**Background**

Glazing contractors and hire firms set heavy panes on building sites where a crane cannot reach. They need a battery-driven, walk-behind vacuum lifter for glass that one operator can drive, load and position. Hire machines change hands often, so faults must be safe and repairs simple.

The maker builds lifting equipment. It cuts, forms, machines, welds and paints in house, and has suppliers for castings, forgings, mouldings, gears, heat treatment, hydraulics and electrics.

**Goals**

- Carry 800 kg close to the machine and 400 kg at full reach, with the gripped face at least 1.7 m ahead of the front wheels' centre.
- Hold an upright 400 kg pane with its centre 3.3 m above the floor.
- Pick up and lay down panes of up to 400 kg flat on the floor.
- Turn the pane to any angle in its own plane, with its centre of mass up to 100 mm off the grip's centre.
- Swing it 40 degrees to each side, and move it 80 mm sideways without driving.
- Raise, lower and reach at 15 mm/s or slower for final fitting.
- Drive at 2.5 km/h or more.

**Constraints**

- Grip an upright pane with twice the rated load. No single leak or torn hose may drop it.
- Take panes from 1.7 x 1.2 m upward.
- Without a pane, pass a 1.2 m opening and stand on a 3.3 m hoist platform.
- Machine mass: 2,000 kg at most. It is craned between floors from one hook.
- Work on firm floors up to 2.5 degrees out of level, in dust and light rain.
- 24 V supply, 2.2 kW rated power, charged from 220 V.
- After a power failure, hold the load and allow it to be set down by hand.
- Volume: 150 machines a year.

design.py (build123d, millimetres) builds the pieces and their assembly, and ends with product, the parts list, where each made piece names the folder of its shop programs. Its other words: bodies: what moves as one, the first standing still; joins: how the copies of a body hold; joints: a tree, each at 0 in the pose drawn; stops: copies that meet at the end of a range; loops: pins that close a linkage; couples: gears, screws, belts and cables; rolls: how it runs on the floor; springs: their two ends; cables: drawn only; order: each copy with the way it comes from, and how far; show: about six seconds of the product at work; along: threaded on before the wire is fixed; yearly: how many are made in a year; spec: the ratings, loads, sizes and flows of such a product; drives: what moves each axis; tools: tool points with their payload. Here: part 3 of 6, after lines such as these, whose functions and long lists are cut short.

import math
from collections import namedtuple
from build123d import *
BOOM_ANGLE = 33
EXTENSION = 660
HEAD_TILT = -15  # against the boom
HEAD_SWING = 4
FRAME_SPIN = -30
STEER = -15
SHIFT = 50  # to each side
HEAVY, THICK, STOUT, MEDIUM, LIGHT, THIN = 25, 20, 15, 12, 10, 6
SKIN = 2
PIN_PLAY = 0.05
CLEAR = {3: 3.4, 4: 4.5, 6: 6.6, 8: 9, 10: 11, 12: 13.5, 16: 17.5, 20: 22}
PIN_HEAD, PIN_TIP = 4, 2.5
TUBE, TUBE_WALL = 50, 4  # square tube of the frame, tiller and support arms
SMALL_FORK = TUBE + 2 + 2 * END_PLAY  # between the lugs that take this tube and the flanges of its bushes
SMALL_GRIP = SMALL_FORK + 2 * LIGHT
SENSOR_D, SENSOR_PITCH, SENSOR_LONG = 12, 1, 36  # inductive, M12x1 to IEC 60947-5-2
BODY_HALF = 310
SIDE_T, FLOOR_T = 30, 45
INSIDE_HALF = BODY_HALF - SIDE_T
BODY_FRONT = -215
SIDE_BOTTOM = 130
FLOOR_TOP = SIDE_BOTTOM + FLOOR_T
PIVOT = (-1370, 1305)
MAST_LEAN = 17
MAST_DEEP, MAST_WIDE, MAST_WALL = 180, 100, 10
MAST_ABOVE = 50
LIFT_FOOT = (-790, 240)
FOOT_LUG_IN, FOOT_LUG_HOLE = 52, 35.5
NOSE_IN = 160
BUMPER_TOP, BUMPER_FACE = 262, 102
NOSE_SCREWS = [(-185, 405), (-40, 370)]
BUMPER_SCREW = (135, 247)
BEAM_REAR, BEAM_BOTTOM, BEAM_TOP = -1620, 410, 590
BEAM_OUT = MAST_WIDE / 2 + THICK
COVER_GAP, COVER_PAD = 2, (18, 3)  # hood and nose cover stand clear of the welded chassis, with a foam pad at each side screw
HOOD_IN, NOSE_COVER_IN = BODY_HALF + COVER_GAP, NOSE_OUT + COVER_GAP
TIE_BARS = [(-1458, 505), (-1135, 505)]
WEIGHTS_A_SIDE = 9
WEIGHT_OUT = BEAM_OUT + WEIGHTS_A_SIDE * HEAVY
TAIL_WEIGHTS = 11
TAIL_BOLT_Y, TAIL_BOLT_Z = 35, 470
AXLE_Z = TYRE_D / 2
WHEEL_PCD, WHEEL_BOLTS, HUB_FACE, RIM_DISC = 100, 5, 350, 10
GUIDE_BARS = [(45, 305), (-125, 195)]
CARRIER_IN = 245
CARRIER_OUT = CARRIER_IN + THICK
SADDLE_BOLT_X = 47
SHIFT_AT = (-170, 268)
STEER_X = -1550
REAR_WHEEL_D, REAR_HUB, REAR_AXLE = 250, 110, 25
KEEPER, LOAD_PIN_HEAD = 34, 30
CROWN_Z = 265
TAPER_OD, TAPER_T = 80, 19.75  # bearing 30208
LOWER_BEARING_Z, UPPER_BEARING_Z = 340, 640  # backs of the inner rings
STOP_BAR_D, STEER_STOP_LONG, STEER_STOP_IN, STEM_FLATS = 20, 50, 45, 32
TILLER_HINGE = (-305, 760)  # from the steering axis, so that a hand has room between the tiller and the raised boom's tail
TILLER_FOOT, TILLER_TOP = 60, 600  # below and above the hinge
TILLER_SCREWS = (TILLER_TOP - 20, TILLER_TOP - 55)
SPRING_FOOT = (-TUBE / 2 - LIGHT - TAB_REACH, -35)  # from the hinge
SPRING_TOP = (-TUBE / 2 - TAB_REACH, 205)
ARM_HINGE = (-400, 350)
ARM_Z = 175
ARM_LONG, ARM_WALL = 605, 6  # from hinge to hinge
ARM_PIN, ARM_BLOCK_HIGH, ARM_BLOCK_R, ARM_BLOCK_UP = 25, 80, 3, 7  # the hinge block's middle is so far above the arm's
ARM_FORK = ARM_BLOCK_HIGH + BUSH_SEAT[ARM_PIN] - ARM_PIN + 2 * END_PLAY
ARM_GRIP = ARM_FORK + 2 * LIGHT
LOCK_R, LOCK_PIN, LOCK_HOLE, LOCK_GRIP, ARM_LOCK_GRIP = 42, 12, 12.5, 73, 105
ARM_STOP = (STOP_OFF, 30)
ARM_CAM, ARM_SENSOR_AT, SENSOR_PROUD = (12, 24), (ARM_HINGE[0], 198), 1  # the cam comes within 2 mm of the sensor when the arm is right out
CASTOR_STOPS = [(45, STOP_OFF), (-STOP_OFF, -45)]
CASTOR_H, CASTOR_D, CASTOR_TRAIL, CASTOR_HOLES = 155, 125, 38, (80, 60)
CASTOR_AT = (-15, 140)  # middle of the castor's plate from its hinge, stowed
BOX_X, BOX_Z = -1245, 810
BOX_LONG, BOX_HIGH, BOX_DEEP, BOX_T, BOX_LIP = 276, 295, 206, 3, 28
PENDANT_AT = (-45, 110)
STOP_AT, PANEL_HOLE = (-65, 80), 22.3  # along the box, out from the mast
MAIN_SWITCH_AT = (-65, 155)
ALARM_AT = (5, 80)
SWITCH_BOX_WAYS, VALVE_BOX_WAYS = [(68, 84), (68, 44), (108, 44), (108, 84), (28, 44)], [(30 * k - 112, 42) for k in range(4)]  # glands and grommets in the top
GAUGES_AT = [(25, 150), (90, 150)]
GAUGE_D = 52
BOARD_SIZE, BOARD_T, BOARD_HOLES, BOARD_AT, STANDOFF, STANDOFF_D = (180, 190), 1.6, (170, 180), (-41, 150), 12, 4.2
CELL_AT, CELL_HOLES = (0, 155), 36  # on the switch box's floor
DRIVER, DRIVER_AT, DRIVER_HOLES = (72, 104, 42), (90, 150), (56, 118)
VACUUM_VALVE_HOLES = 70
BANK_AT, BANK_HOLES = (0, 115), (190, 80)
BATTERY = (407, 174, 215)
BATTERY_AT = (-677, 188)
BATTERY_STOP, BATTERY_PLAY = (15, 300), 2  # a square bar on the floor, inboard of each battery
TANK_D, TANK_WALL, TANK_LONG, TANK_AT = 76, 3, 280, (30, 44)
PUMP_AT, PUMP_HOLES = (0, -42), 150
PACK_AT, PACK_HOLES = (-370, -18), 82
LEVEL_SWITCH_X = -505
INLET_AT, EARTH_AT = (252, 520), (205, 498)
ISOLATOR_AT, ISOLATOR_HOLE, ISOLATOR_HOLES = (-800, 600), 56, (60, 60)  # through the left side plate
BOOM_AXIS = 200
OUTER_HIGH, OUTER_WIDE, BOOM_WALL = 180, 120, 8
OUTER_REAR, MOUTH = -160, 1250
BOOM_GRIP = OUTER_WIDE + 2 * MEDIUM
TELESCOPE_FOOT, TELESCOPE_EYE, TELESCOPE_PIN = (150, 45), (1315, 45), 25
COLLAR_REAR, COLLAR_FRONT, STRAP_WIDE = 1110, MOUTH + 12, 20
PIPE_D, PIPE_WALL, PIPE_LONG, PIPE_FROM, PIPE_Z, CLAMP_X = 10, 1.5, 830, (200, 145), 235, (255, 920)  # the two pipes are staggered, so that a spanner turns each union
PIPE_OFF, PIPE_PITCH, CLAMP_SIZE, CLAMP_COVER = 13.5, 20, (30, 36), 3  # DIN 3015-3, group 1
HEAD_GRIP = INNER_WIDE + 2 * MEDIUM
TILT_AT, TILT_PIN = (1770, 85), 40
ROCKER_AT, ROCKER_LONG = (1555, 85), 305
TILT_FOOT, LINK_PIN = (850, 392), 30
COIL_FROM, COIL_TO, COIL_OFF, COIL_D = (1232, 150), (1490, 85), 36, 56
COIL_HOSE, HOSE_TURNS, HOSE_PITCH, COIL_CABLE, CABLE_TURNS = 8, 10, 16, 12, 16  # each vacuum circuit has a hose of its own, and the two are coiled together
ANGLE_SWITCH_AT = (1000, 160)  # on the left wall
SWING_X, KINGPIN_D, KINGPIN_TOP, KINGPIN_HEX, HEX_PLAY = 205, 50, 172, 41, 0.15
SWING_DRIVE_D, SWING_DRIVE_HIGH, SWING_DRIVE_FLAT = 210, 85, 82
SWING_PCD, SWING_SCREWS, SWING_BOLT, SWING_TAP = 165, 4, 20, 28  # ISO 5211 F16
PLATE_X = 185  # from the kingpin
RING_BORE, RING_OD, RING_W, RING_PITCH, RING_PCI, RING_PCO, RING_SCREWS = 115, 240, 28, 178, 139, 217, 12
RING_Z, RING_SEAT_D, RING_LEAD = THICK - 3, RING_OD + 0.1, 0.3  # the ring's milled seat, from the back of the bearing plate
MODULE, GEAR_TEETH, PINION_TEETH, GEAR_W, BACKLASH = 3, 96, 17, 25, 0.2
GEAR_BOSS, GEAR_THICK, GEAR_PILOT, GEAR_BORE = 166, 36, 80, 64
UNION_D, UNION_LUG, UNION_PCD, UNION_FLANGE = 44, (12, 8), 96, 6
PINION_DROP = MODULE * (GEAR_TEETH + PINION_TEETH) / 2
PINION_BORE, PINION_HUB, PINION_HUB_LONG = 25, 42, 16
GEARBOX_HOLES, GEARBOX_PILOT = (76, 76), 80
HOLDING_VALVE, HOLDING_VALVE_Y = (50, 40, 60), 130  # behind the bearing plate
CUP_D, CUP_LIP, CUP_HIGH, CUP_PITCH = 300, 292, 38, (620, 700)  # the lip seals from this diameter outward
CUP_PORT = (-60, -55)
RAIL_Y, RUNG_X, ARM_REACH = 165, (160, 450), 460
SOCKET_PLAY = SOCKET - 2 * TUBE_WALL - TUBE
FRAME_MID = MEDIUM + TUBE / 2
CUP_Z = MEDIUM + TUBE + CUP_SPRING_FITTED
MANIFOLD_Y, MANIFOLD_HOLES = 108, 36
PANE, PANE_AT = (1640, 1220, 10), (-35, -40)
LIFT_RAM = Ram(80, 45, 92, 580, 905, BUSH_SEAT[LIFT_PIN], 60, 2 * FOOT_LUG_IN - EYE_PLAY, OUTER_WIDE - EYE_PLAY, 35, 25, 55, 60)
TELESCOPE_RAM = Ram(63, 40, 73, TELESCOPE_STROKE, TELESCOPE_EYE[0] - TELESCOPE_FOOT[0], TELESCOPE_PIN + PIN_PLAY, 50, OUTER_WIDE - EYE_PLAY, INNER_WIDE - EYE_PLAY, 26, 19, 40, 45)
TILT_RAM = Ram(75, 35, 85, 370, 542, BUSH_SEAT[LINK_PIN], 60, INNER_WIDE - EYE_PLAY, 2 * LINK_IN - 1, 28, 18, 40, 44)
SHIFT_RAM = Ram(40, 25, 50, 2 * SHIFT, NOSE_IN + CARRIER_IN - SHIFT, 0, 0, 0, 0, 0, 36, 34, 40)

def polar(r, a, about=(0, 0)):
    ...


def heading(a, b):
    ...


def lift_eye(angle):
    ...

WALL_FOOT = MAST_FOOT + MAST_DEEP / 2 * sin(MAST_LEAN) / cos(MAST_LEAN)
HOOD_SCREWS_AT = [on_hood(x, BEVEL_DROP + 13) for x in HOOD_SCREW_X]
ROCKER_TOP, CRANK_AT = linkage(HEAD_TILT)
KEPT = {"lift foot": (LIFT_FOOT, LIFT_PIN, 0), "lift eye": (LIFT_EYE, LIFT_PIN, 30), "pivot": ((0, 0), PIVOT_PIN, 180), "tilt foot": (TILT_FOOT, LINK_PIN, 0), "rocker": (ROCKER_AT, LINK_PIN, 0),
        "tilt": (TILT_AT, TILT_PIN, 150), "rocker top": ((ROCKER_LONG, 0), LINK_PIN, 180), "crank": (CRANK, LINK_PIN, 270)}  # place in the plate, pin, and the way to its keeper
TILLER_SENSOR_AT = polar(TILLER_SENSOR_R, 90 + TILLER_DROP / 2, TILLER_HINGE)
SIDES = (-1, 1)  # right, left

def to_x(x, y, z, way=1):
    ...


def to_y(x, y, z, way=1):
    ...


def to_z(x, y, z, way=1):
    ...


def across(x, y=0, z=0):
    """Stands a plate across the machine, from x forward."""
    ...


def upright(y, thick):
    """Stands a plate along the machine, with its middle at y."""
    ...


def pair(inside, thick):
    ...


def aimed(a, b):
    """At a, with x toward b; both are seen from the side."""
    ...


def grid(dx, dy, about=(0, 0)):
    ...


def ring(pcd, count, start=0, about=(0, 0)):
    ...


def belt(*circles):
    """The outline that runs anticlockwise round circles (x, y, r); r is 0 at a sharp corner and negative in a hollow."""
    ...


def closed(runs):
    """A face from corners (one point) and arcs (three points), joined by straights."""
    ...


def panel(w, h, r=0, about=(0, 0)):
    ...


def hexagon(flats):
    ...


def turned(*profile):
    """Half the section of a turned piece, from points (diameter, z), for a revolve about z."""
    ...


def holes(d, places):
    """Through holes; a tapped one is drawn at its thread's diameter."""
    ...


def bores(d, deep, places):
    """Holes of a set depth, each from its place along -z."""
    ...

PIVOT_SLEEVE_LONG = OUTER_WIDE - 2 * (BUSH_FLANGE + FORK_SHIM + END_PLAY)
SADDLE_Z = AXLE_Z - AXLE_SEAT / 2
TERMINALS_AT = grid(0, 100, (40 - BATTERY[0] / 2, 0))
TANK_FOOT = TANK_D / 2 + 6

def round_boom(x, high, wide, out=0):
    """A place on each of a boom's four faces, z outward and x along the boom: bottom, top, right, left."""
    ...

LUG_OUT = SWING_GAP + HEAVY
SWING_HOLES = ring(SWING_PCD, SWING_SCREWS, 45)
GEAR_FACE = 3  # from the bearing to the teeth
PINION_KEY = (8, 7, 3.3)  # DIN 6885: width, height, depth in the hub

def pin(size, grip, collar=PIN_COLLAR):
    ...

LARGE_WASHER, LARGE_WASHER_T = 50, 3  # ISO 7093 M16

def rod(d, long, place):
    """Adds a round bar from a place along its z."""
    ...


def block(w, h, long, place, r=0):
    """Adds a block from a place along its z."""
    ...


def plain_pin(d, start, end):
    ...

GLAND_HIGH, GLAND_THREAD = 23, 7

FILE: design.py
REAR_TREAD, REAR_RIM, REAR_SEAT, REAR_BEARING_W = 100, 224, 62, 17
REAR_SEAT_IN, REAR_SEAT_OUT = REAR_HUB / 2 - 0.5 - REAR_BEARING_W, REAR_HUB / 2 - 0.5


def make_rear_wheel():
    side = [(REAR_SEAT - 6, REAR_SEAT_IN), (REAR_SEAT, REAR_SEAT_IN), (REAR_SEAT, REAR_SEAT_OUT), (80, REAR_SEAT_OUT), (80, 6, 6), (REAR_RIM - 16, 6, 6), (REAR_RIM - 16, REAR_TREAD / 2), (REAR_RIM, REAR_TREAD / 2)]
    with BuildPart() as wheel:
        revolve(turned(*side, *[(d, -z, *r) for d, z, *r in side[::-1]]), axis=Axis.Z)
        with PolarLocations(72, 6):
            Box(68, 8, 70)
    return wheel.part


def make_rear_tread():
    with BuildPart() as tread:
        revolve(turned((REAR_RIM, -REAR_TREAD / 2), (REAR_WHEEL_D, -REAR_TREAD / 2, 3), (REAR_WHEEL_D, REAR_TREAD / 2, 3), (REAR_RIM, REAR_TREAD / 2)), axis=Axis.Z)
    return tread.part


def make_rear_bearings():  # two 6305 and their spacer
    side = [(REAR_AXLE, REAR_HUB / 2 - 0.2), (34, REAR_HUB / 2 - 0.2), (34, REAR_SEAT_OUT - 0.5), (REAR_SEAT - 0.04, REAR_SEAT_OUT - 0.5), (REAR_SEAT - 0.04, REAR_SEAT_IN + 0.1), (34, REAR_SEAT_IN + 0.1)]
    with BuildPart() as part:
        revolve(turned(*side, *[(d, -z) for d, z in side[::-1]]), axis=Axis.Z)
    return part.part


def make_load_pin():  # the rear wheel's axle
    with BuildPart() as part:
        add(pin(REAR_AXLE, REAR_HUB + 2 * MEDIUM))
        extrude(belt((0, 0, 18), (0, KEEPER, 8)), amount=PIN_HEAD)
        rod(32, LOAD_PIN_HEAD, Pos())  # amplifier
        holes(CLEAR[6], [(0, KEEPER)])
    return part.part


CASTOR_PLATE, CASTOR_FORK = 3, 44
CASTOR_AXLE = (-CASTOR_TRAIL, CASTOR_D / 2 - CASTOR_H)


def make_castor_plate():
    with BuildPart() as plate:
        extrude(panel(100, 85, 7), amount=-CASTOR_PLATE)
        revolve(turned((0, -CASTOR_PLATE), (46, -CASTOR_PLATE), (58, -8), (12, -8), (12, -17.2), (18, -17.2), (14, -20), (0, -20)), axis=Axis.Z)
        holes(CLEAR[8], grid(*CASTOR_HOLES))
    return plate.part


def make_castor_fork():
    with BuildPart() as fork:
        for place in pair(CASTOR_FORK / 2, CASTOR_PLATE):
            extrude(place * belt((*CASTOR_AXLE, 13), (32, -25, 0), (32, -14, 0), (-32, -14, 0)), amount=CASTOR_PLATE)
        block(64, CASTOR_FORK, CASTOR_PLATE, Pos(0, 0, -17))
        rod(58, 5.9, Pos(0, 0, -14))
        Hole(6.1)
        rod(10, CASTOR_FORK, to_y(CASTOR_AXLE[0], -CASTOR_FORK / 2, CASTOR_AXLE[1]))
        for s in SIDES:
            extrude(to_y(CASTOR_AXLE[0], s * (CASTOR_FORK / 2 + CASTOR_PLATE), CASTOR_AXLE[1], s) * hexagon(16), amount=6.5)
    return fork.part


def make_castor_wheel():
    side = [(10.2, CASTOR_FORK / 2 - 0.2), (22, CASTOR_FORK / 2 - 0.2), (22, 8), (82, 8), (95, 18.5), (CASTOR_D, 18.5, 6)]
    with BuildPart() as wheel:
        revolve(turned(*side, *[(d, -z, *r) for d, z, *r in side[::-1]]), axis=Axis.Z)
    return wheel.part


# Tiller head, from the top of the tiller arm, and its gas spring

GRIP_D, GRIP_LOOP, POD_Z, POD_HIGH = 28, [(30, 30), (150, 40), (200, 105), (180, 172), (30, 158)], 175, 70
POD_HALF, SPIGOT, SPIGOT_FACE = 50, 39, TUBE / 2 - TUBE_WALL  # the screws draw the spigot against the tube's front wall, clear of the seam in the rear one


def make_tiller_head():
    with BuildPart() as head:
        block(SPIGOT, SPIGOT, 70, to_z(SPIGOT_FACE - SPIGOT / 2, 0, 0, -1), TUBE_WALL + 1)
        chamfer(head.faces().sort_by(Axis.Z)[0].edges(), 2)
        loft([Pos(0, 0, z) * panel(w, h, 14) for z, w, h in ((0, 56, 60), (30, 64, 2 * POD_HALF), (POD_Z, 84, 2 * POD_HALF))], ruled=True)
        for s in SIDES:
            with BuildLine() as loop:
                FilletPolyline([(0, s * y, z) for y, z in GRIP_LOOP], radius=45)
            with BuildSketch(Plane(loop.line @ 0, z_dir=loop.line % 0)):
                Circle(GRIP_D / 2)
            sweep()
        bores(8, 20, [to_x(SPIGOT_FACE, 0, z - TILLER_TOP) for z in TILLER_SCREWS])
    return head.part


def make_belly_button():
    with BuildPart() as button:
        block(96, 124, POD_HIGH, Pos(0, 0, POD_Z), 30)
        fillet(button.faces().sort_by(Axis.Z)[-1].edges(), 24)
        extrude(Pos(24, 0, POD_Z + 20) * panel(60, 80, 20), amount=POD_HIGH, mode=Mode.SUBTRACT)
    return button.part


def make_tiller_display():
    with BuildPart() as display:
        block(60, 80, POD_HIGH, Pos(24, 0, POD_Z + 20), 20)
        fillet(display.faces().sort_by(Axis.Z)[-1].edges(), 16)
    return display.part


def make_throttle_wing():
    with BuildPart() as wing:
        extrude(belt((0, 0, 22), (-34, 0, 9)), amount=60)
        fillet(wing.faces().sort_by(Axis.Z)[-1].edges(), 6)
    return wing.part


GAS_TUBE, GAS_ROD, GAS_EYE, GAS_NECK, GAS_BODY, GAS_LONG, GAS_STROKE = 18, 8, 16, 20, 122, 245, 80


def gas_eye(way):
    rod(GAS_EYE, LIGHT, to_y(0, -LIGHT / 2, 0))
    block(12, LIGHT, GAS_NECK, to_x(0, 0, 0, way))
    bores(8.1, LIGHT, [to_y(0, LIGHT / 2, 0)])


def make_gas_spring_tube():
    end = GAS_NECK + GAS_BODY
    with BuildPart() as tube:
        revolve(to_x(0, 0, 0) * turned((0, GAS_NECK), (GAS_TUBE, GAS_NECK, 2), (GAS_TUBE, end, 2), (GAS_ROD + 0.1, end), (GAS_ROD + 0.1, end - 16), (14, end - 16), (14, GAS_NECK + 16), (0, GAS_NECK + 16)), axis=Axis.X)
        gas_eye(1)
    return tube.part


def make_gas_spring_rod():
    end = GAS_LONG - GAS_STROKE - GAS_NECK - 16
    with BuildPart() as part:
        revolve(to_x(0, 0, 0, -1) * turned((0, GAS_NECK), (GAS_ROD, GAS_NECK), (GAS_ROD, end - 10), (13.9, end - 10), (13.9, end), (0, end)), axis=Axis.X)
        gas_eye(-1)
    return part.part


# Hydraulic cylinders: closed, from the foot along x

def ram_front(ram):
    return ram.neck + ram.base + ram.piston + ram.stroke + ram.gland


def ram_barrel(ram):
    """Adds the barrel, with its gland and foot."""
    front, floor = ram_front(ram), ram.neck + ram.base
    revolve(to_x(0, 0, 0) * turned((0, ram.neck), (ram.tube - 4, ram.neck), (ram.tube, ram.neck + 2), (ram.tube, front - 2), (ram.tube - 4, front), (ram.rod + 0.1, front), (ram.rod + 0.1, front - ram.gland),
                                   (ram.bore, front - ram.gland), (ram.bore, floor), (0, floor)), axis=Axis.X)
    if ram.seat:
        rod(ram.eye, ram.foot_w, to_y(0, -ram.foot_w / 2, 0))
        block(0.7 * ram.eye, 0.6 * ram.tube, ram.neck, to_x(0, 0, 0))
        bores(ram.seat, ram.foot_w, [to_y(0, ram.foot_w / 2, 0)])


def ram_eye(ram, long):
    """Adds the rod's eye."""
    rod(ram.eye, ram.eye_w, to_y(ram.closed, -ram.eye_w / 2, 0))
    if ram.eye_w > ram.rod:
        rod(ram.rod + 4, long, to_x(ram.closed, 0, 0, -1))
    else:
        block(ram.rod + 4, ram.eye_w - 2, long, to_x(ram.closed, 0, 0, -1))
    bores(ram.seat, ram.eye_w, [to_y(ram.closed, ram.eye_w / 2, 0)])


def ram_rod(ram, eye_long):
    """Adds the piston and its rod."""
    floor, end = ram.neck + ram.base, ram.closed - eye_long
    revolve(to_x(0, 0, 0) * turned((0, floor), (ram.bore - 0.1, floor), (ram.bore - 0.1, floor + ram.piston), (ram.rod, floor + ram.piston), (ram.rod, end), (0, end)), axis=Axis.X)


def rod_with_eye(ram, eye_long):
    with BuildPart() as part:
        ram_rod(ram, eye_long)
        ram_eye(ram, eye_long)
    return part.part


LIFT_EYE_LONG, TELESCOPE_EYE_LONG, TILT_EYE_LONG = 100, 40, 40
ROD_END, PORT_THREAD = (36, 50), 16  # M36x2, M16x1.5
LIFT_VALVE, LIFT_PORT = (150, -64), ram_front(LIFT_RAM) - 70
TELESCOPE_VALVE, TELESCOPE_PIPE = (90, -48), polar(54, -50)
TILT_PORTS = (75, ram_front(TILT_RAM) - 60)
SHIFT_PORTS = (28, ram_front(SHIFT_RAM) - 30)


def make_lift_barrel():
    with BuildPart() as barrel:
        ram_barrel(LIFT_RAM)
        block(42, 60, 70, to_x(LIFT_VALVE[0] - 35, 0, LIFT_VALVE[1]), 3)  # double counterbalance valve: the boom pushes the rod in, and the machine pulls it out when it hangs from the boom's eye
        rod(12, LIFT_PORT - 50 - LIFT_VALVE[0], to_x(LIFT_VALVE[0], 0, LIFT_VALVE[1] + 2))
        rod(28, 8, to_z(LIFT_PORT, 0, 4 - LIFT_RAM.tube / 2, -1))
        bores(PORT_THREAD, 9, [to_z(LIFT_PORT, 0, -4 - LIFT_RAM.tube / 2, -1)])
    return barrel.part


def make_lift_rod():
    with BuildPart() as part:
        ram_rod(LIFT_RAM, LIFT_EYE_LONG)
        rod(ROD_END[0], ROD_END[1], to_x(LIFT_RAM.closed - LIFT_EYE_LONG, 0, 0))
    return part.part


def make_lift_rod_eye():
    with BuildPart() as eye:
        ram_eye(LIFT_RAM, LIFT_EYE_LONG)
        bores(ROD_END[0], ROD_END[1] + 6, [to_x(LIFT_RAM.closed - LIFT_EYE_LONG, 0, 0, -1)])
    return eye.part


def make_shift_rod():
    with BuildPart() as part:
        ram_rod(SHIFT_RAM, 0)
        bores(12, 26, [to_x(SHIFT_RAM.closed, 0, 0)])
    return part.part


def make_lift_elbow():
    with BuildPart() as elbow:
        block(20, 20, 22, to_z(LIFT_PORT, 0, -4 - LIFT_RAM.tube / 2, -1), 5)
        rod(PORT_THREAD, 8, Pos(LIFT_PORT, 0, -4 - LIFT_RAM.tube / 2))
        extrude(to_x(LIFT_PORT - 10, 0, LIFT_VALVE[1] + 2, -1) * hexagon(17), amount=40)
    return elbow.part


def make_telescope_barrel():
    port = ram_front(TELESCOPE_RAM) - 55
    with BuildPart() as barrel:
        ram_barrel(TELESCOPE_RAM)
        block(30, 84, 50, to_x(TELESCOPE_VALVE[0] - 25, 0, TELESCOPE_VALVE[1]), 3)  # double counterbalance valve: the load pushes the raised boom in and pulls the lowered one out
        rod(10, port - TELESCOPE_VALVE[0], to_x(TELESCOPE_VALVE[0], *TELESCOPE_PIPE))
        rod(22, 36, Pos(port, 0, 0) * Rot(-140, 0, 0) * Pos(0, 0, TELESCOPE_RAM.bore / 2 + 1))
    return barrel.part


def make_tilt_barrel():
    with BuildPart() as barrel:
        ram_barrel(TILT_RAM)
        for x in TILT_PORTS:  # with load-holding valves
            block(34, 30, 22, Pos(x, 0, TILT_RAM.bore / 2 + 1), 3)
    return barrel.part


def make_shift_barrel():
    with BuildPart() as barrel:
        ram_barrel(SHIFT_RAM)
        bores(16, 26, [to_x(0, 0, 0, -1)])
    return barrel.part


def make_pipe_clamp():
    """One half of a twin clamp to DIN 3015-3."""
    with BuildPart() as half:
        block(*CLAMP_SIZE, PIPE_OFF - 0.3, Pos(), 2)
        holes(CLEAR[6], [(0, 0)])
        bores(PIPE_D, 30, [to_x(15, s * PIPE_PITCH / 2, PIPE_OFF) for s in SIDES])
    return half.part


def make_clamp_cover():
    with BuildPart() as plate:
        block(CLAMP_SIZE[0], CLAMP_SIZE[1] - 2, CLAMP_COVER, Pos(), 2)
        holes(CLEAR[6], [(0, 0)])
    return plate.part


UNION_ON, UNION_OUT = 15, 40  # on the pipe, and beyond its end


def make_pipe_union():
    """A cutting-ring union, DIN 2353 10L, with the hose's swivel nut and ferrule."""
    with BuildPart() as union:
        revolve(turned((PIPE_D, -UNION_ON), (16, -UNION_ON), (16, UNION_OUT, 1), (7, UNION_OUT), (7, 0), (PIPE_D, 0)), axis=Axis.Z)
        for flats, z, long in ((19, -UNION_ON + 1, 14), (17, 3, 7), (19, 13, 14)):
            extrude(Pos(0, 0, z) * Face(hexagon(flats).outer_wire(), [Wire.make_circle(7)]), amount=long)
    return union.part


COIL_SOCKET, POST_BACK = 11, 19
JUNCTION, JUNCTION_PITCH = (60, 72, 32), 24
COIL_LONG = math.hypot(COIL_TO[0] + EXTENSION - COIL_FROM[0], COIL_TO[1] - COIL_FROM[1], (BOOM_GRIP - HEAD_GRIP) / 2)


def coil_stud(high):
    """Adds the stud and the hexagon under a body of that height."""
    rod(10, 10, to_z(0, 0, 0, -1))
    extrude(hexagon(17), amount=COIL_OFF - high / 2)


def make_coil_post():
    """Two separate ways, each with a push-in socket at both ends."""
    with BuildPart() as post:
        coil_stud(2 * COIL_SOCKET)
        block(COIL_SOCKET + POST_BACK, 2 * COIL_SOCKET + HOSE_PITCH, 2 * COIL_SOCKET, Pos((COIL_SOCKET - POST_BACK) / 2, 0, COIL_OFF - COIL_SOCKET), 4)
        for y in (s * HOSE_PITCH / 2 for s in SIDES):
            bores(COIL_HOSE + 0.4, COIL_SOCKET, [to_x(COIL_SOCKET, y, COIL_OFF), to_x(-POST_BACK, y, COIL_OFF, -1)])
            holes(5, [to_x(0, y, COIL_OFF)])
    return post.part


def make_junction_box():
    """Terminals in a case, with a gland for the spiral cable in front and three behind."""
    long, _, high = JUNCTION
    with BuildPart() as box:
        coil_stud(high)
        block(*JUNCTION, Pos(COIL_SOCKET - long / 2, 0, COIL_OFF - high / 2), 5)
        extrude(to_x(COIL_SOCKET, 0, COIL_OFF) * hexagon(24), amount=10)
        extrude([to_x(COIL_SOCKET - long, k * JUNCTION_PITCH, COIL_OFF, -1) * hexagon(19) for k in (-1, 0, 1)], amount=GLAND_HIGH)
        bores(COIL_CABLE + 0.8, COIL_SOCKET + 10, [to_x(COIL_SOCKET + 10, 0, COIL_OFF)])
    return box.part


def spiral(d, count, off=0):
    """A recoil hose or cable from socket to socket; its ends lie so far off the coil's axis."""
    r, lead = (COIL_D - d) / 2, 2 * COIL_SOCKET
    pitch = (COIL_LONG - 6 * lead) / count
    with BuildPart() as coil:
        with BuildLine():
            turns = [Helix(pitch, pitch, r, center=(0, 0, 3 * lead + k * pitch)) for k in range(count)]
            Line((off, 0, 0), (off, 0, lead))
            Spline((off, 0, lead), turns[0] @ 0, tangents=[(0, 0, 1), turns[0] % 0])
            Spline(turns[-1] @ 1, (off, 0, COIL_LONG - lead), tangents=[turns[-1] % 1, (0, 0, 1)])
            Line((off, 0, COIL_LONG - lead), (off, 0, COIL_LONG))
        with BuildSketch(Plane((off, 0, 0))):
            Circle(d / 2)
        sweep()
    return coil.part


def make_spiral_hose():
    return spiral(COIL_HOSE, HOSE_TURNS, HOSE_PITCH / 2)


def make_spiral_cable():
    return spiral(COIL_CABLE, CABLE_TURNS)


# Wrist drives

SWING_CENTRES, SWING_WORM_D, SWING_WORM_LONG, SWING_WORM_TURN = 100, 72, 150, 22.5  # the worm's housing

SWING_BOX, SWING_MOTOR, SWING_MOTOR_D, SWING_OUTPUT_D = (80, 80), Rot(0, 0, SWING_WORM_TURN) * Pos(-88, -SWING_CENTRES), 84, 72
SWING_MOTOR_Z, SWING_MOTOR_LONG = SWING_DRIVE_HIGH + 3, 135


def make_swing_gearbox():
    """On the upper lug, about the kingpin."""
    with BuildPart() as case:
        revolve(turned((60, 0), (SWING_DRIVE_D, 0), (SWING_DRIVE_D, SWING_DRIVE_HIGH, 5), (0, SWING_DRIVE_HIGH), (0, SWING_DRIVE_HIGH - 3), (SWING_OUTPUT_D + 0.1, SWING_DRIVE_HIGH - 3), (SWING_OUTPUT_D + 0.1, 3), (60, 3)), axis=Axis.Z)
        split(bisect_by=Plane.YZ.offset(-SWING_DRIVE_FLAT))  # the wheel is a quadrant on the worm's side, and the tilt links pass this flat
        rod(SWING_WORM_D, SWING_WORM_LONG, Rot(0, 0, SWING_WORM_TURN) * to_x(-SWING_WORM_LONG / 2, -SWING_CENTRES, SWING_DRIVE_HIGH - SWING_WORM_D / 2 - 1))
        block(*SWING_BOX, SWING_MOTOR_Z - 8, SWING_MOTOR * Pos(0, 0, 8), 8)  # first stages
        block(70, 70, 26, Pos(0, 0, SWING_DRIVE_HIGH), 12)  # cam switches: one is closed near the middle, and two break the motor's lead at the ends, where a diode passes the way back
        bores(SWING_BOLT, SWING_TAP, [to_z(x, y, 0, -1) for x, y in SWING_HOLES])
    return case.part


def make_swing_motor():
    with BuildPart() as motor:
        rod(SWING_MOTOR_D, SWING_MOTOR_LONG, SWING_MOTOR * Pos(0, 0, SWING_MOTOR_Z))
        fillet(motor.edges().sort_by(Axis.Z)[-1], 8)
    return motor.part


def make_swing_output():
    with BuildPart() as hub:
        rod(SWING_OUTPUT_D, SWING_DRIVE_HIGH - 6.2, Pos(0, 0, 3.1))
        extrude(hexagon(KINGPIN_HEX), amount=SWING_DRIVE_HIGH, mode=Mode.SUBTRACT)
    return hub.part


TURN_CENTRES, TURN_BOX, TURN_BOX_DEEP, TURN_WORM_D, TURN_WHEEL, TURN_STAGE = 63, 140, 96, 76, (100, 18), (72, 50)
TURN_MOTOR_AT, TURN_MOTOR_D, TURN_MOTOR_LONG = (TURN_BOX / 2 + TURN_STAGE[1], TURN_CENTRES, -TURN_BOX_DEEP / 2), 76, 150
PINION_Z = RING_Z + RING_W + GEAR_FACE  # from the gearbox's face
GEARBOX_NOSE = PINION_Z - PINION_HUB_LONG - 2  # holds the output bearing, close under the pinion


def make_rotation_gearbox():
    """Behind the bearing plate, about the pinion's axis."""
    half = TURN_BOX / 2
    with BuildPart() as case:
        extrude(closed([[(-half, 0), (0, -half), (half, 0)], [(half, TURN_CENTRES)], [(-half, TURN_CENTRES)]]), amount=-TURN_BOX_DEEP)
        rod(TURN_WORM_D, TURN_BOX, to_x(-TURN_BOX / 2, *TURN_MOTOR_AT[1:]))
        rod(*TURN_STAGE, to_x(TURN_BOX / 2, *TURN_MOTOR_AT[1:]))
        revolve(turned((0, 0), (GEARBOX_PILOT - PIN_PLAY, 0), (GEARBOX_PILOT - PIN_PLAY, GEARBOX_NOSE - 1), (GEARBOX_PILOT - 2, GEARBOX_NOSE), (0, GEARBOX_NOSE)), axis=Axis.Z)
        bores(PINION_BORE + 0.1, GEARBOX_NOSE + TURN_BOX_DEEP - 8, [(0, 0, GEARBOX_NOSE)])
        bores(TURN_WHEEL[0] + 0.1, TURN_WHEEL[1] + 0.2, [(0, 0, (TURN_WHEEL[1] - TURN_BOX_DEEP) / 2 + 0.1)])
        bores(8, 20, grid(*GEARBOX_HOLES))
    return case.part


def make_rotation_motor():
    with BuildPart() as motor:
        rod(TURN_MOTOR_D, TURN_MOTOR_LONG, to_x(*TURN_MOTOR_AT))
        fillet(motor.edges().sort_by(Axis.X)[-1], 8)
    return motor.part


PINION_KEY_TOP = PINION_BORE / 2 + PINION_KEY[2] - 0.3


def make_rotation_shaft():  # with its worm wheel and key
    d, end = PINION_BORE - 0.03, PINION_Z + GEAR_W - 1
    with BuildPart() as shaft:
        revolve(turned((0, 9 - TURN_BOX_DEEP), (d, 9 - TURN_BOX_DEEP), (d, end - 1), (d - 2, end), (0, end)), axis=Axis.Z)
        rod(*TURN_WHEEL, Pos(0, 0, -(TURN_BOX_DEEP + TURN_WHEEL[1]) / 2))
        block(38, PINION_KEY[0], PINION_KEY[1], to_x(PINION_KEY_TOP, 0, end - 21, -1), PINION_KEY[0] / 2)
    return shaft.part


# Vacuum

CUP_BACK, CUP_RIM = 18, 250


def make_cup_plate():
    with BuildPart() as plate:
        revolve(turned((0, 0), (50, 0), (60, CUP_BACK - 6), (CUP_RIM, CUP_BACK), (CUP_RIM, CUP_BACK + 10), (0, CUP_BACK + 10)), axis=Axis.Z)
        block(18, 18, CUP_BACK + 4, Pos(*CUP_PORT, -4), 4)  # elbow
        bores(16, 25, [to_z(0, 0, 0, -1)])
        holes(5, [CUP_PORT])
    return plate.part


def make_cup_seal():
    face = CUP_BACK + 10
    with BuildPart() as seal:
        revolve(turned((0, face), (CUP_RIM, face), (CUP_RIM, CUP_BACK), (CUP_RIM + 12, CUP_BACK, 4), (CUP_RIM + 18, face), (CUP_D, CUP_HIGH - 2), (CUP_D, CUP_HIGH), (CUP_LIP, CUP_HIGH), (CUP_RIM, CUP_HIGH - 4), (0, CUP_HIGH - 4)), axis=Axis.Z)
        holes(8, [CUP_PORT])
    return seal.part


def make_pane():
    with BuildPart() as pane:
        extrude(panel(*PANE[:2], 0, PANE_AT), amount=PANE[2])
    return pane.part


MANIFOLD = (52, 26, 22)


def make_manifold():
    with BuildPart() as part:
        block(*MANIFOLD, Pos(), 3)
        holes(CLEAR[4], grid(MANIFOLD_HOLES, 0))
    return part.part


UNION_ENDS, UNION_BOSS = (-5 - RING_Z - RING_W - GEAR_THICK, -8), 36


def make_union_rotor():
    top = MEDIUM + UNION_FLANGE
    with BuildPart() as rotor:
        revolve(turned((0, -75), (24, -75), (24, -45), (32, -45), (32, -35), (24, -35), (24, MEDIUM), (UNION_PCD + 16, MEDIUM), (UNION_PCD + 16, top), (UNION_BOSS, top), (UNION_BOSS, top + 18, 2), (0, top + 18)), axis=Axis.Z)
        holes(CLEAR[6], ring(UNION_PCD, 4, 45))
    return rotor.part


def make_union_stator():
    rear, front = UNION_ENDS
    with BuildPart() as stator:
        revolve(turned((0, rear), (UNION_D, rear), (UNION_D, front), (24.1, front), (24.1, -34.9), (32.1, -34.9), (32.1, -45.1), (24.1, -45.1), (24.1, -76), (0, -76)), axis=Axis.Z)
        block(UNION_LUG[1] + 2, UNION_LUG[0] - 0.6, THICK + 5, Pos(UNION_D / 2 + UNION_LUG[1] / 2 - 1, 0, rear))
    return stator.part


NIPPLE_LONG, FOOT_T = 22, 5


def make_nipple():
    with BuildPart() as nipple:
        rod(12, 9, to_z(0, 0, 0, -1))
        extrude(hexagon(17), amount=6)
        rod(8, NIPPLE_LONG, Pos())
        Hole(2.5)
    return nipple.part


def make_vacuum_pump():
    with BuildPart() as pump:
        block(PUMP_HOLES + 20, 66, FOOT_T, Pos(), 6)
        block(50, 64, 85, Pos(-38, 0, 0), 6)
        rod(62, 76, to_x(-13, 0, 35))
        holes(CLEAR[6], grid(PUMP_HOLES, 0))
    return pump.part


VACUUM_VALVE_HIGH = 40


def make_vacuum_valve():
    with BuildPart() as valve:
        block(VACUUM_VALVE_HOLES + 20, 50, VACUUM_VALVE_HIGH, Pos(), 3)
        block(32, 32, 40, Pos(-22, 0, VACUUM_VALVE_HIGH), 4)  # coil
        for y in (-12, 12):  # vacuum switches for the pump and for the alarm
            rod(22, 45, Pos(24, y, VACUUM_VALVE_HIGH))
        bores(6, 14, [to_z(x, y, 0, -1) for x, y in grid(VACUUM_VALVE_HOLES, 0)])
    return valve.part


GAUGE_DEEP = 32


def make_gauge():
    with BuildPart() as gauge:
        revolve(turned((0, -GAUGE_DEEP - 14), (13, -GAUGE_DEEP - 14), (13, -GAUGE_DEEP), (GAUGE_D, -GAUGE_DEEP), (GAUGE_D, 0), (GAUGE_D + 8, 0), (GAUGE_D + 8, 5, 2), (GAUGE_D - 4, 5), (GAUGE_D - 4, 2), (0, 2)), axis=Axis.Z)
    return gauge.part



TERMINAL_D, TERMINAL_HIGH, BOOT_BORE, BOOT_HIGH = 20, 16, 19.4, 36


def make_battery():
    with BuildPart() as battery:
        block(*BATTERY, Pos(), 8)
        for at in TERMINALS_AT:
            rod(TERMINAL_D, TERMINAL_HIGH, Pos(*at, BATTERY[2]))
    return battery.part


def make_terminal_boot():
    """Drawn free: it stretches over the post, and shrouds its lug."""
    with BuildPart() as boot:
        revolve(turned((BOOT_BORE, 0), (32, 0), (32, BOOT_HIGH, 6), (14, BOOT_HIGH), (14, BOOT_HIGH - 2), (28, BOOT_HIGH - 2, 4), (28, 8), (BOOT_BORE, 8)), axis=Axis.Z)
    return boot.part


PACK_BLOCK, PACK_MOTOR = (120, 100, 150), (125, 200)


def make_power_pack():
    with BuildPart() as pack:
        block(*PACK_BLOCK, Pos(), 6)
        rod(*PACK_MOTOR, to_y(0, -PACK_BLOCK[1] / 2, 85, -1))
        block(160, 165, 225, to_y(0, PACK_BLOCK[1] / 2, 88), 22)  # tank
        rod(40, 16, Pos(0, 220, 170))  # filler
        block(50, 70, 50, Pos(0, -150, 140), 8)  # start relay
        bores(10, 22, [to_z(x, y, 0, -1) for x, y in grid(PACK_HOLES, 0)])
    return pack.part


def wall_unit(pitch, body, fins=0, screw=6):
    """A case on a flange with screw holes."""
    with BuildPart() as unit:
        block(pitch[0] + 16, max(pitch[1] + 16, body[1]), FOOT_T, Pos(), 4)
        block(*body, Pos(), 4)
        for k in range(fins):
            extrude(Pos((k - (fins - 1) / 2) * 12, 0, body[2]) * panel(7, body[1]), amount=-12, mode=Mode.SUBTRACT)
        holes(CLEAR[screw], grid(*pitch))
    return unit.part


CHARGER, CONTROLLER, CONTACTOR, FUSE, TILT_SWITCH = (130, 176, 65), (120, 130, 55), (50, 56, 70), (50, 84, 32), (50, 44, 24)
BANK_HIGH, BANK_PITCH, HAND_PUMP_X, HAND_LEVER = 55, 44, 88, 190


def make_valve_bank():
    with BuildPart() as bank:
        block(BANK_HOLES[0] + 20, BANK_HOLES[1] + 20, BANK_HIGH, Pos(), 3)
        for k in range(4):
            block(40, 66, 50, Pos((k - 1.5) * BANK_PITCH, 0, BANK_HIGH), 3)
            rod(36, 156, to_y((k - 1.5) * BANK_PITCH, -78, BANK_HIGH + 26))
        rod(36, 28, to_y(0, BANK_HOLES[1] / 2 + 10, BANK_HIGH / 2))  # proportional flow regulator in the inlet
        rod(28, 32, to_y(HAND_PUMP_X, BANK_HOLES[1] / 2 + 10, BANK_HIGH / 2))  # hand pump, from the return to the inlet, and its lever
        rod(12, HAND_LEVER, Pos(HAND_PUMP_X + 3, BANK_HOLES[1] / 2 + 34, BANK_HIGH / 2))
        bores(8, 16, [to_z(x, y, 0, -1) for x, y in grid(*BANK_HOLES)])
    return bank.part


PENDANT, MAGNET, MAGNETS_AT = (185, 72, 62), (20, 5), grid(110, 0)


def make_pendant_magnet():
    with BuildPart() as magnet:
        rod(*MAGNET, Pos())
    return magnet.part


def make_pendant():
    with BuildPart() as pendant:
        block(*PENDANT, Pos(), 18)
        fillet(pendant.faces().sort_by(Axis.Z)[-1].edges(), 10)
        for k in range(8):
            for s in SIDES:
                rod(15, 4, Pos((k - 3.5) * 20, s * 13, PENDANT[2]))
        rod(26, 12, to_y(50, PENDANT[1] / 2, 26))  # speed dial
        bores(MAGNET[0] + 0.1, MAGNET[1], [to_z(x, y, 0, -1) for x, y in MAGNETS_AT])
    return pendant.part


def make_pendant_stop():
    with BuildPart() as button:
        revolve(turned((0, 0), (18, 0), (18, 8), (32, 8, 1.5), (32, 20, 7), (0, 20)), axis=Axis.Z)
    return button.part


ALARM_DEEP = 42


def make_alarm():
    with BuildPart() as alarm:
        revolve(turned((0, -ALARM_DEEP), (20, -ALARM_DEEP), (20, -16), (22, -16), (22, 0), (29, 0), (29, 13, 4), (0, 13)), axis=Axis.Z)
    return alarm.part


CELL, CELL_BASE, CELL_CLIP = (26.5, 52, 17.5), 8, 2  # IEC 6LR61, with its snap connector on


def make_alarm_cell():
    with BuildPart() as cell:
        block(*CELL, Pos(0, 0, CELL_BASE))
        fillet(cell.edges().filter_by(Axis.Y), 2)
    return cell.part


def make_cell_holder():
    wide, long, high = CELL
    with BuildPart() as holder:
        block(wide + 2 * CELL_CLIP, long + 2 * CELL_CLIP, CELL_BASE + 4, Pos(), 2)
        block(wide + 2 * CELL_CLIP, long / 2, CELL_BASE + high - 2, Pos())  # sprung jaws
        extrude(Pos(0, 0, CELL_BASE) * panel(wide, long + 0.5), amount=high, mode=Mode.SUBTRACT)
        holes(4, grid(0, CELL_HOLES))
    return holder.part


STOP_DEEP = 47


def make_stop_body():
    with BuildPart() as body:
        revolve(turned((0, -13), (22, -13), (22, 0), (29.5, 0), (29.5, 11, 1.2), (18.3, 11), (18.3, 5), (0, 5)), axis=Axis.Z)
    return body.part


def make_stop_head():
    with BuildPart() as head:
        revolve(turned((0, 10), (18.2, 10), (18.2, 20), (40, 20, 1.5), (40, 39, 9.5), (0, 39)), axis=Axis.Z)
    return head.part


MAIN_SWITCH_DEEP, INLET_D, INLET_LONG = 42, 24, 36


def make_main_switch():
    with BuildPart() as switch:
        revolve(turned((0, -MAIN_SWITCH_DEEP), (42, -MAIN_SWITCH_DEEP, 3), (42, -BOX_T), (22, -BOX_T), (22, 12), (0, 12)), axis=Axis.Z)
        block(20, 5, 22, Pos(0, 0, 12), 2)  # key
    return switch.part


def make_mains_inlet():
    with BuildPart() as inlet:
        revolve(turned((0, -INLET_LONG), (INLET_D - 4, -INLET_LONG), (INLET_D - 4, -20), (INLET_D, -20), (INLET_D, 0), (32, 0), (32, 22, 3), (0, 22)), axis=Axis.Z)
    return inlet.part


ISOLATOR_DEEP, ISOLATOR_HIGH = 50, 14
ISOLATOR_SPINDLE = ((0, -10), (18, -10), (18, -4), (12, -4), (12, ISOLATOR_HIGH), (0, ISOLATOR_HIGH))  # its collar keeps the knob in the switch


def make_battery_isolator():
    with BuildPart() as switch:
        block(ISOLATOR_HOLES[0] + 16, ISOLATOR_HOLES[1] + 16, FOOT_T, Pos(), 8)
        rod(ISOLATOR_HOLE - 4, ISOLATOR_DEEP + ISOLATOR_HIGH, Pos(0, 0, -ISOLATOR_DEEP))
        revolve(turned(*ISOLATOR_SPINDLE), axis=Axis.Z, mode=Mode.SUBTRACT)
        holes(CLEAR[6], grid(*ISOLATOR_HOLES))
    return switch.part


def make_isolator_knob():
    with BuildPart() as knob:
        rod(46, 5, Pos(0, 0, ISOLATOR_HIGH))
        block(12, 52, 22, Pos(0, 0, ISOLATOR_HIGH), 5)
        revolve(turned(*ISOLATOR_SPINDLE), axis=Axis.Z)
    return knob.part


def make_sensor():  # its face is at z = 0
    return plain_pin(SENSOR_D, 0, SENSOR_LONG)


def make_sensor_nut():
    with BuildPart() as nut:
        extrude(hexagon(17), amount=4)
        Hole(SENSOR_D / 2)
    return nut.part


def make_stop_contacts():
    with BuildPart() as contacts:
        block(29.5, 29.5, 6, to_z(0, 0, -13, -1), 2)
        block(20, 38, STOP_DEEP - 19, to_z(0, 0, -19, -1))
    return contacts.part



BASE = Rot(0, 0, -90)
MAST = BASE * Pos(PIVOT[0], 0, PIVOT[1]) * Rot(0, -MAST_LEAN, 0)
WALL = MAST * across(MAST_DEEP / 2 + HEAVY, 0, -WALL_FOOT)
BOXES = [BASE * Pos(BOX_X, s * MAST_WIDE / 2, BOX_Z) * Rot(0, 0, 90 - 90 * s) for s in SIDES]
SWITCH_BOX, VALVE_BOX = BOXES
BOARD = SWITCH_BOX * to_y(BOARD_AT[0], STANDOFF, BOARD_AT[1])
WRIST_DRIVER = SWITCH_BOX * to_y(DRIVER_AT[0], STANDOFF, DRIVER_AT[1])
PENDANT_PLACE = VALVE_BOX * Pos(*PENDANT_AT, BOX_HIGH)
BATTERIES = [BASE * Pos(BATTERY_AT[0], s * BATTERY_AT[1], FLOOR_TOP) for s in SIDES]
SHELVES = [b * Pos(0, 0, BATTERY[2] + LIGHT) for b in BATTERIES]
TANKS = [s * Pos(*TANK_AT, TANK_FOOT) for s in SHELVES]
PACK = BASE * Pos(*PACK_AT, FLOOR_TOP)
LEVEL_SWITCH = BASE * Pos(LEVEL_SWITCH_X, 0, FLOOR_TOP) * Rot(0, 0, 90)
ISOLATOR = BASE * to_y(ISOLATOR_AT[0], BODY_HALF, ISOLATOR_AT[1])
ARM_SENSORS = [BASE * to_y(ARM_SENSOR_AT[0], s * (BODY_HALF + SENSOR_PROUD), ARM_SENSOR_AT[1], -s) for s in SIDES]
HUBS = [BASE * to_y(0, s * HUB_FACE, AXLE_Z, s) for s in SIDES]
SHIFTER = BASE * Pos(SHIFT_AT[0], NOSE_IN, SHIFT_AT[1]) * Rot(0, 0, -90)
HEADSTOCK = BASE * Pos(STEER_X, 0, 0)
FORK = HEADSTOCK * Rot(0, 0, STEER)
REAR_WHEEL = FORK * to_y(0, 0, REAR_WHEEL_D / 2)
TILLER = FORK * Pos(TILLER_HINGE[0], 0, TILLER_HINGE[1])
HANDLE = TILLER * Pos(0, 0, TILLER_TOP)
TILLER_SENSOR = FORK * to_y(TILLER_SENSOR_AT[0], SMALL_FORK / 2 + 0.5, TILLER_SENSOR_AT[1])
GAS = TILLER * aimed(SPRING_TOP, SPRING_FOOT)
ARMS = [BASE * Pos(ARM_HINGE[0], s * ARM_HINGE[1], ARM_Z) for s in SIDES]
ARM_BLOCKS = [arm * Pos(0, 0, ARM_BLOCK_UP) for arm in ARMS]
ARM_LUGS = [hinge * Rot(90 - 90 * s, 0, 0) for hinge, s in zip(ARM_BLOCKS, SIDES)]
FLIPS = [arm * Pos(-ARM_LONG, 0, 0) for arm in ARMS]
CASTORS = [flip * to_x(CASTOR_AT[0], 0, CASTOR_AT[1]) * Rot(0, 0, 180) for flip in FLIPS]
BOOM = BASE * Pos(PIVOT[0], 0, PIVOT[1]) * Rot(0, -BOOM_ANGLE, 0)
LIFTER = BASE * aimed(LIFT_FOOT, lift_eye(BOOM_ANGLE))
PUSHER = BOOM * aimed(TELESCOPE_FOOT, TELESCOPE_EYE)
INNER = BOOM * Pos(EXTENSION, 0, 0)
TILTER = INNER * aimed(TILT_FOOT, ROCKER_TOP)
ROCKER = INNER * aimed(ROCKER_AT, ROCKER_TOP)
LINK = INNER * aimed(ROCKER_TOP, CRANK_AT)
WRIST = INNER * Pos(TILT_AT[0], 0, TILT_AT[1]) * Rot(0, -HEAD_TILT, 0)
SWING_DRIVE = WRIST * Pos(SWING_X, 0, LUG_OUT)
KNUCKLE = WRIST * Pos(SWING_X, 0, 0) * Rot(0, 0, HEAD_SWING)
RING = KNUCKLE * across(PLATE_X + RING_Z)
GEARBOX = KNUCKLE * across(PLATE_X, 0, -PINION_DROP)
PINION = GEARBOX * Rot(0, 0, -90)
HEAD_VALVE = KNUCKLE * to_x(PLATE_X, HOLDING_VALVE_Y, 0, -1)
GEAR = RING * Pos(0, 0, RING_W) * Rot(0, 0, FRAME_SPIN)
FRAME = GEAR * Pos(0, 0, GEAR_THICK)
CUPS_AT = [(i * CUP_PITCH[0], s * CUP_PITCH[1] / 2) for i in (-1, 0, 1) for s in SIDES]
CUPS = [FRAME * Pos(x, y, CUP_Z) * Rot(0, 0, 180 * (y < 0)) for x, y in CUPS_AT]
SOCKETS_AT = grid(2 * CUP_PITCH[0], 2 * RAIL_Y)


def within(frames, *places):
    """Each of the places in each of the frames."""
    return [frame * place for frame in (frames if isinstance(frames, list) else [frames]) for place in places]


def level(points, z, way=1):
    return [to_z(x, y, z, way) for x, y in points]


def flanks(points, half):
    """Places that look outward on the right and on the left."""
    return [to_y(x, s * half, z, s) for s in SIDES for x, z in points]


def pinned(frame, at, grip, side=-1):
    return frame * to_y(at[0], side * grip / 2, at[1], side)


def kept(frame, name, grip):
    at, _, turn = KEPT[name]
    return pinned(frame, at, grip) * Rot(0, 0, turn - 90)


def facing(a, b):
    """At a, with z toward b and x square to the y of a."""
    along = b.position - a.position
    return Plane(a.position, Plane(a).y_dir.cross(along), along).location


COIL_ENDS = [(BOOM * Pos(COIL_FROM[0], s * (BOOM_GRIP / 2 + COIL_OFF), COIL_FROM[1]), INNER * Pos(COIL_TO[0], s * (HEAD_GRIP / 2 + COIL_OFF), COIL_TO[1])) for s in SIDES]
COIL_SLOPE = heading(COIL_FROM, (COIL_TO[0] + EXTENSION, COIL_TO[1]))
COIL_POSTS = [[frame * Pos(at[0], 0, at[1]) * Rot(0, -COIL_SLOPE - turn, 0) * to_y(0, s * grip / 2, 0, s) for frame, at, grip, turn in ((BOOM, COIL_FROM, BOOM_GRIP, 0), (INNER, COIL_TO, HEAD_GRIP, 180))] for s in SIDES]
ANGLE_SWITCH = BOOM * to_y(ANGLE_SWITCH_AT[0], OUTER_WIDE / 2, ANGLE_SWITCH_AT[1])
CLAMPS = within(BOOM, *flanks([(x, PIPE_Z) for x in CLAMP_X], OUTER_WIDE / 2))
ARM_LOCK_PINS = within(ARM_BLOCKS, Pos(-LOCK_R, 0, ARM_GRIP / 2))
LOCK_PINS = [pinned(flip, (LOCK_R, 0), SMALL_GRIP, s) for flip, s in zip(FLIPS, SIDES)]
PIPES = [BOOM * to_x(x, s * (OUTER_WIDE / 2 + PIPE_OFF), PIPE_Z + k * PIPE_PITCH / 2) for s in SIDES for k, x in zip(SIDES, PIPE_FROM)]
MOUTH_PADS = within(BOOM, *round_boom(MOUTH, OUTER_HIGH, OUTER_WIDE, -BOOM_WALL))
KEEPERS = within(BOOM * across(COLLAR_FRONT, 0, BOOM_AXIS), Rot(0, 0, 180), Pos())
ARM_SOCKETS = [FRAME * Pos(x, y, FRAME_MID + SOCKET_PLAY / 2) * Rot(0, 0, 180 * (x < 0)) * to_y(0, 0, 0) for x, y in SOCKETS_AT]
GLANDS = within(SWITCH_BOX, *level(SWITCH_BOX_WAYS, BOX_HIGH))
ALARM = SWITCH_BOX * Pos(*ALARM_AT, BOX_HIGH)
CELL_HOLDER = SWITCH_BOX * Pos(*CELL_AT, BOX_T)
LOAD_PIN = pinned(FORK, (0, REAR_WHEEL_D / 2), REAR_HUB + 2 * MEDIUM)
STOP_BUTTON = SWITCH_BOX * Pos(*STOP_AT, BOX_HIGH)
MAIN_SWITCH = SWITCH_BOX * Pos(*MAIN_SWITCH_AT, BOX_HIGH)
INLET, EARTH = WALL * to_z(*INLET_AT, -HEAVY, -1), WALL * Pos(*EARTH_AT) * Rot(0, 0, 180)
GAUGES = within(SWITCH_BOX, *level(GAUGES_AT, BOX_HIGH))
TAPERS = [HEADSTOCK * to_z(0, 0, LOWER_BEARING_Z + TAPER_T, -1), HEADSTOCK * Pos(0, 0, UPPER_BEARING_Z - TAPER_T)]
TAIL = BEAM_REAR - THICK - TAIL_WEIGHTS * HEAVY
NUT_WASHER = 4  # ISO 7089 M24

# Where each copy stands; of a pair the right one comes first
AT = {
    "Floor plate": [BASE * Pos(0, 0, SIDE_BOTTOM)],
    "Battery stop": [BASE * to_x(BATTERY_AT[0], s * (BATTERY_AT[1] - (BATTERY[1] + BATTERY_STOP[0]) / 2 - BATTERY_PLAY), FLOOR_TOP + BATTERY_STOP[0] / 2) for s in SIDES],
    "Side plate": [BASE * pair(INSIDE_HALF, SIDE_T)[0]],
    "Left side plate": [BASE * pair(INSIDE_HALF, SIDE_T)[1]],
    "Front wall": [BASE * across(BODY_FRONT - HEAVY)],
    "Rear wall": [WALL * Pos(0, 0, -HEAVY)],
    "Mast": [MAST],
    "Mast cap": [MAST * Pos(0, 0, MAST_ABOVE)],
    "Pivot sleeve": [MAST * to_y(0, 0, 0)],
    "Mast gusset": [BASE * upright(0, THICK)],
    "Cylinder lug": within(BASE, *pair(FOOT_LUG_IN, THICK)),
    "Right nose cheek": [BASE * pair(NOSE_IN, THICK)[0]],
    "Left nose cheek": [BASE * pair(NOSE_IN, THICK)[1]],
    "Bumper": [BASE * across(BUMPER_FACE - LIGHT)],
    "Beam plate": within(BASE, *pair(MAST_WIDE / 2, THICK)),
    "Deck": [BASE * Pos(0, 0, BEAM_TOP)],
    "Sole plate": [HEADSTOCK * Pos(0, 0, BEAM_BOTTOM - MEDIUM)],
    "Tail plate": [BASE * across(BEAM_REAR - THICK, 0, TAIL_BOLT_Z)],
    "Steering tube": [HEADSTOCK],
    "Steering stop": within(BASE, *pair(STEER_STOP_IN, STOUT)),
    "Arm lug": within(ARM_LUGS, Pos(0, 0, ARM_FORK / 2), Pos(0, 0, -ARM_GRIP / 2)),
    "Arm stop": within(ARM_LUGS, Pos(*ARM_STOP, 0)),
    "Stop bar": within(FLIPS, *[to_y(x, 0, z) for x, z in CASTOR_STOPS]),
    "Pivot bush": within(MAST, *flanks([(0, 0)], PIVOT_SLEEVE_LONG / 2)),
    "Guide bush": within(BASE, *flanks(GUIDE_BARS, NOSE_IN)),
    # covers and weights
    "Hood top": [BASE],
    "Right hood bevel": [BASE],
    "Left hood bevel": [BASE],
    "Hood skirt": within(BASE, *pair(HOOD_IN, SKIN)),
    "Hood front": [BASE * across(BODY_FRONT)],
    "Hood pad": within(BASE, *flanks(HOOD_SCREWS_AT, HOOD_IN - COVER_PAD[1])),
    "Hood screw": within(BASE, *flanks(HOOD_SCREWS_AT, HOOD_IN + SKIN)),
    "Nose top": [BASE],
    "Nose side": within(BASE, *pair(NOSE_COVER_IN, SKIN)),
    "Nose pad": within(BASE, *flanks(NOSE_SCREWS, NOSE_COVER_IN - COVER_PAD[1])),
    "Nose screw, thread lock": within(BASE, *flanks(NOSE_SCREWS, NOSE_COVER_IN + SKIN), *[to_x(BUMPER_FACE + SKIN, s * BUMPER_SCREW[0], BUMPER_SCREW[1]) for s in SIDES]),
    "Side weight": [BASE * upright(s * (BEAM_OUT + (k + 0.5) * HEAVY), HEAVY) for s in SIDES for k in range(WEIGHTS_A_SIDE)],
    "Tie bar": [BASE * to_y(x, 0, z) for x, z in TIE_BARS],
    "Tie bar cap": within(BASE, *flanks(TIE_BARS, WEIGHT_OUT)),
    "Tie bar bolt, thread lock": within(BASE, *flanks(TIE_BARS, WEIGHT_OUT + LIGHT)),
    "Tail weight": [BASE * across(TAIL + k * HEAVY, 0, TAIL_BOLT_Z) for k in reversed(range(TAIL_WEIGHTS))],
    "Tail bolt": [BASE * to_x(TAIL, s * TAIL_BOLT_Y, TAIL_BOLT_Z, -1) for s in SIDES],
    # front axle
    "Transaxle": [BASE],
    "Half shaft": HUBS,
    "Rim": HUBS,
    "Tyre": HUBS,
    "Wheel bolt": within(HUBS, *level(ring(WHEEL_PCD, WHEEL_BOLTS), RIM_DISC)),
    "Axle carrier": within(BASE, *pair(CARRIER_IN, THICK)),
    "Saddle cap": within(BASE, *level(grid(0, CARRIER_IN + CARRIER_OUT), SADDLE_Z - STOUT)),
    "Saddle bolt": within(BASE, *level(grid(2 * SADDLE_BOLT_X, CARRIER_IN + CARRIER_OUT), SADDLE_Z - STOUT, -1)),
    "Guide bar": [BASE * to_y(x, 0, z) for x, z in GUIDE_BARS],
    "Guide bar washer": within(BASE, *flanks(GUIDE_BARS, CARRIER_OUT)),
    "Guide bar bolt": within(BASE, *flanks(GUIDE_BARS, CARRIER_OUT + LARGE_WASHER_T)),
    "Shift barrel": [SHIFTER],
    "Shift rod": [SHIFTER * Pos(SHIFT, 0, 0)],
    "Shift barrel bolt": [SHIFTER * to_x(-THICK, 0, 0, -1)],
    "Shift rod bolt": [SHIFTER * to_x(NOSE_IN + CARRIER_OUT, 0, 0)],
    # steering and tiller
    "Taper bearing cup": TAPERS,
    "Taper bearing cone": TAPERS,
    "Fork crown": [FORK * Pos(0, 0, CROWN_Z)],
    "Fork leg": within(FORK, *pair(REAR_HUB / 2, MEDIUM)),
    "Steering stem": [FORK],
    "Rear wheel": [REAR_WHEEL],
    "Rear tread": [REAR_WHEEL],
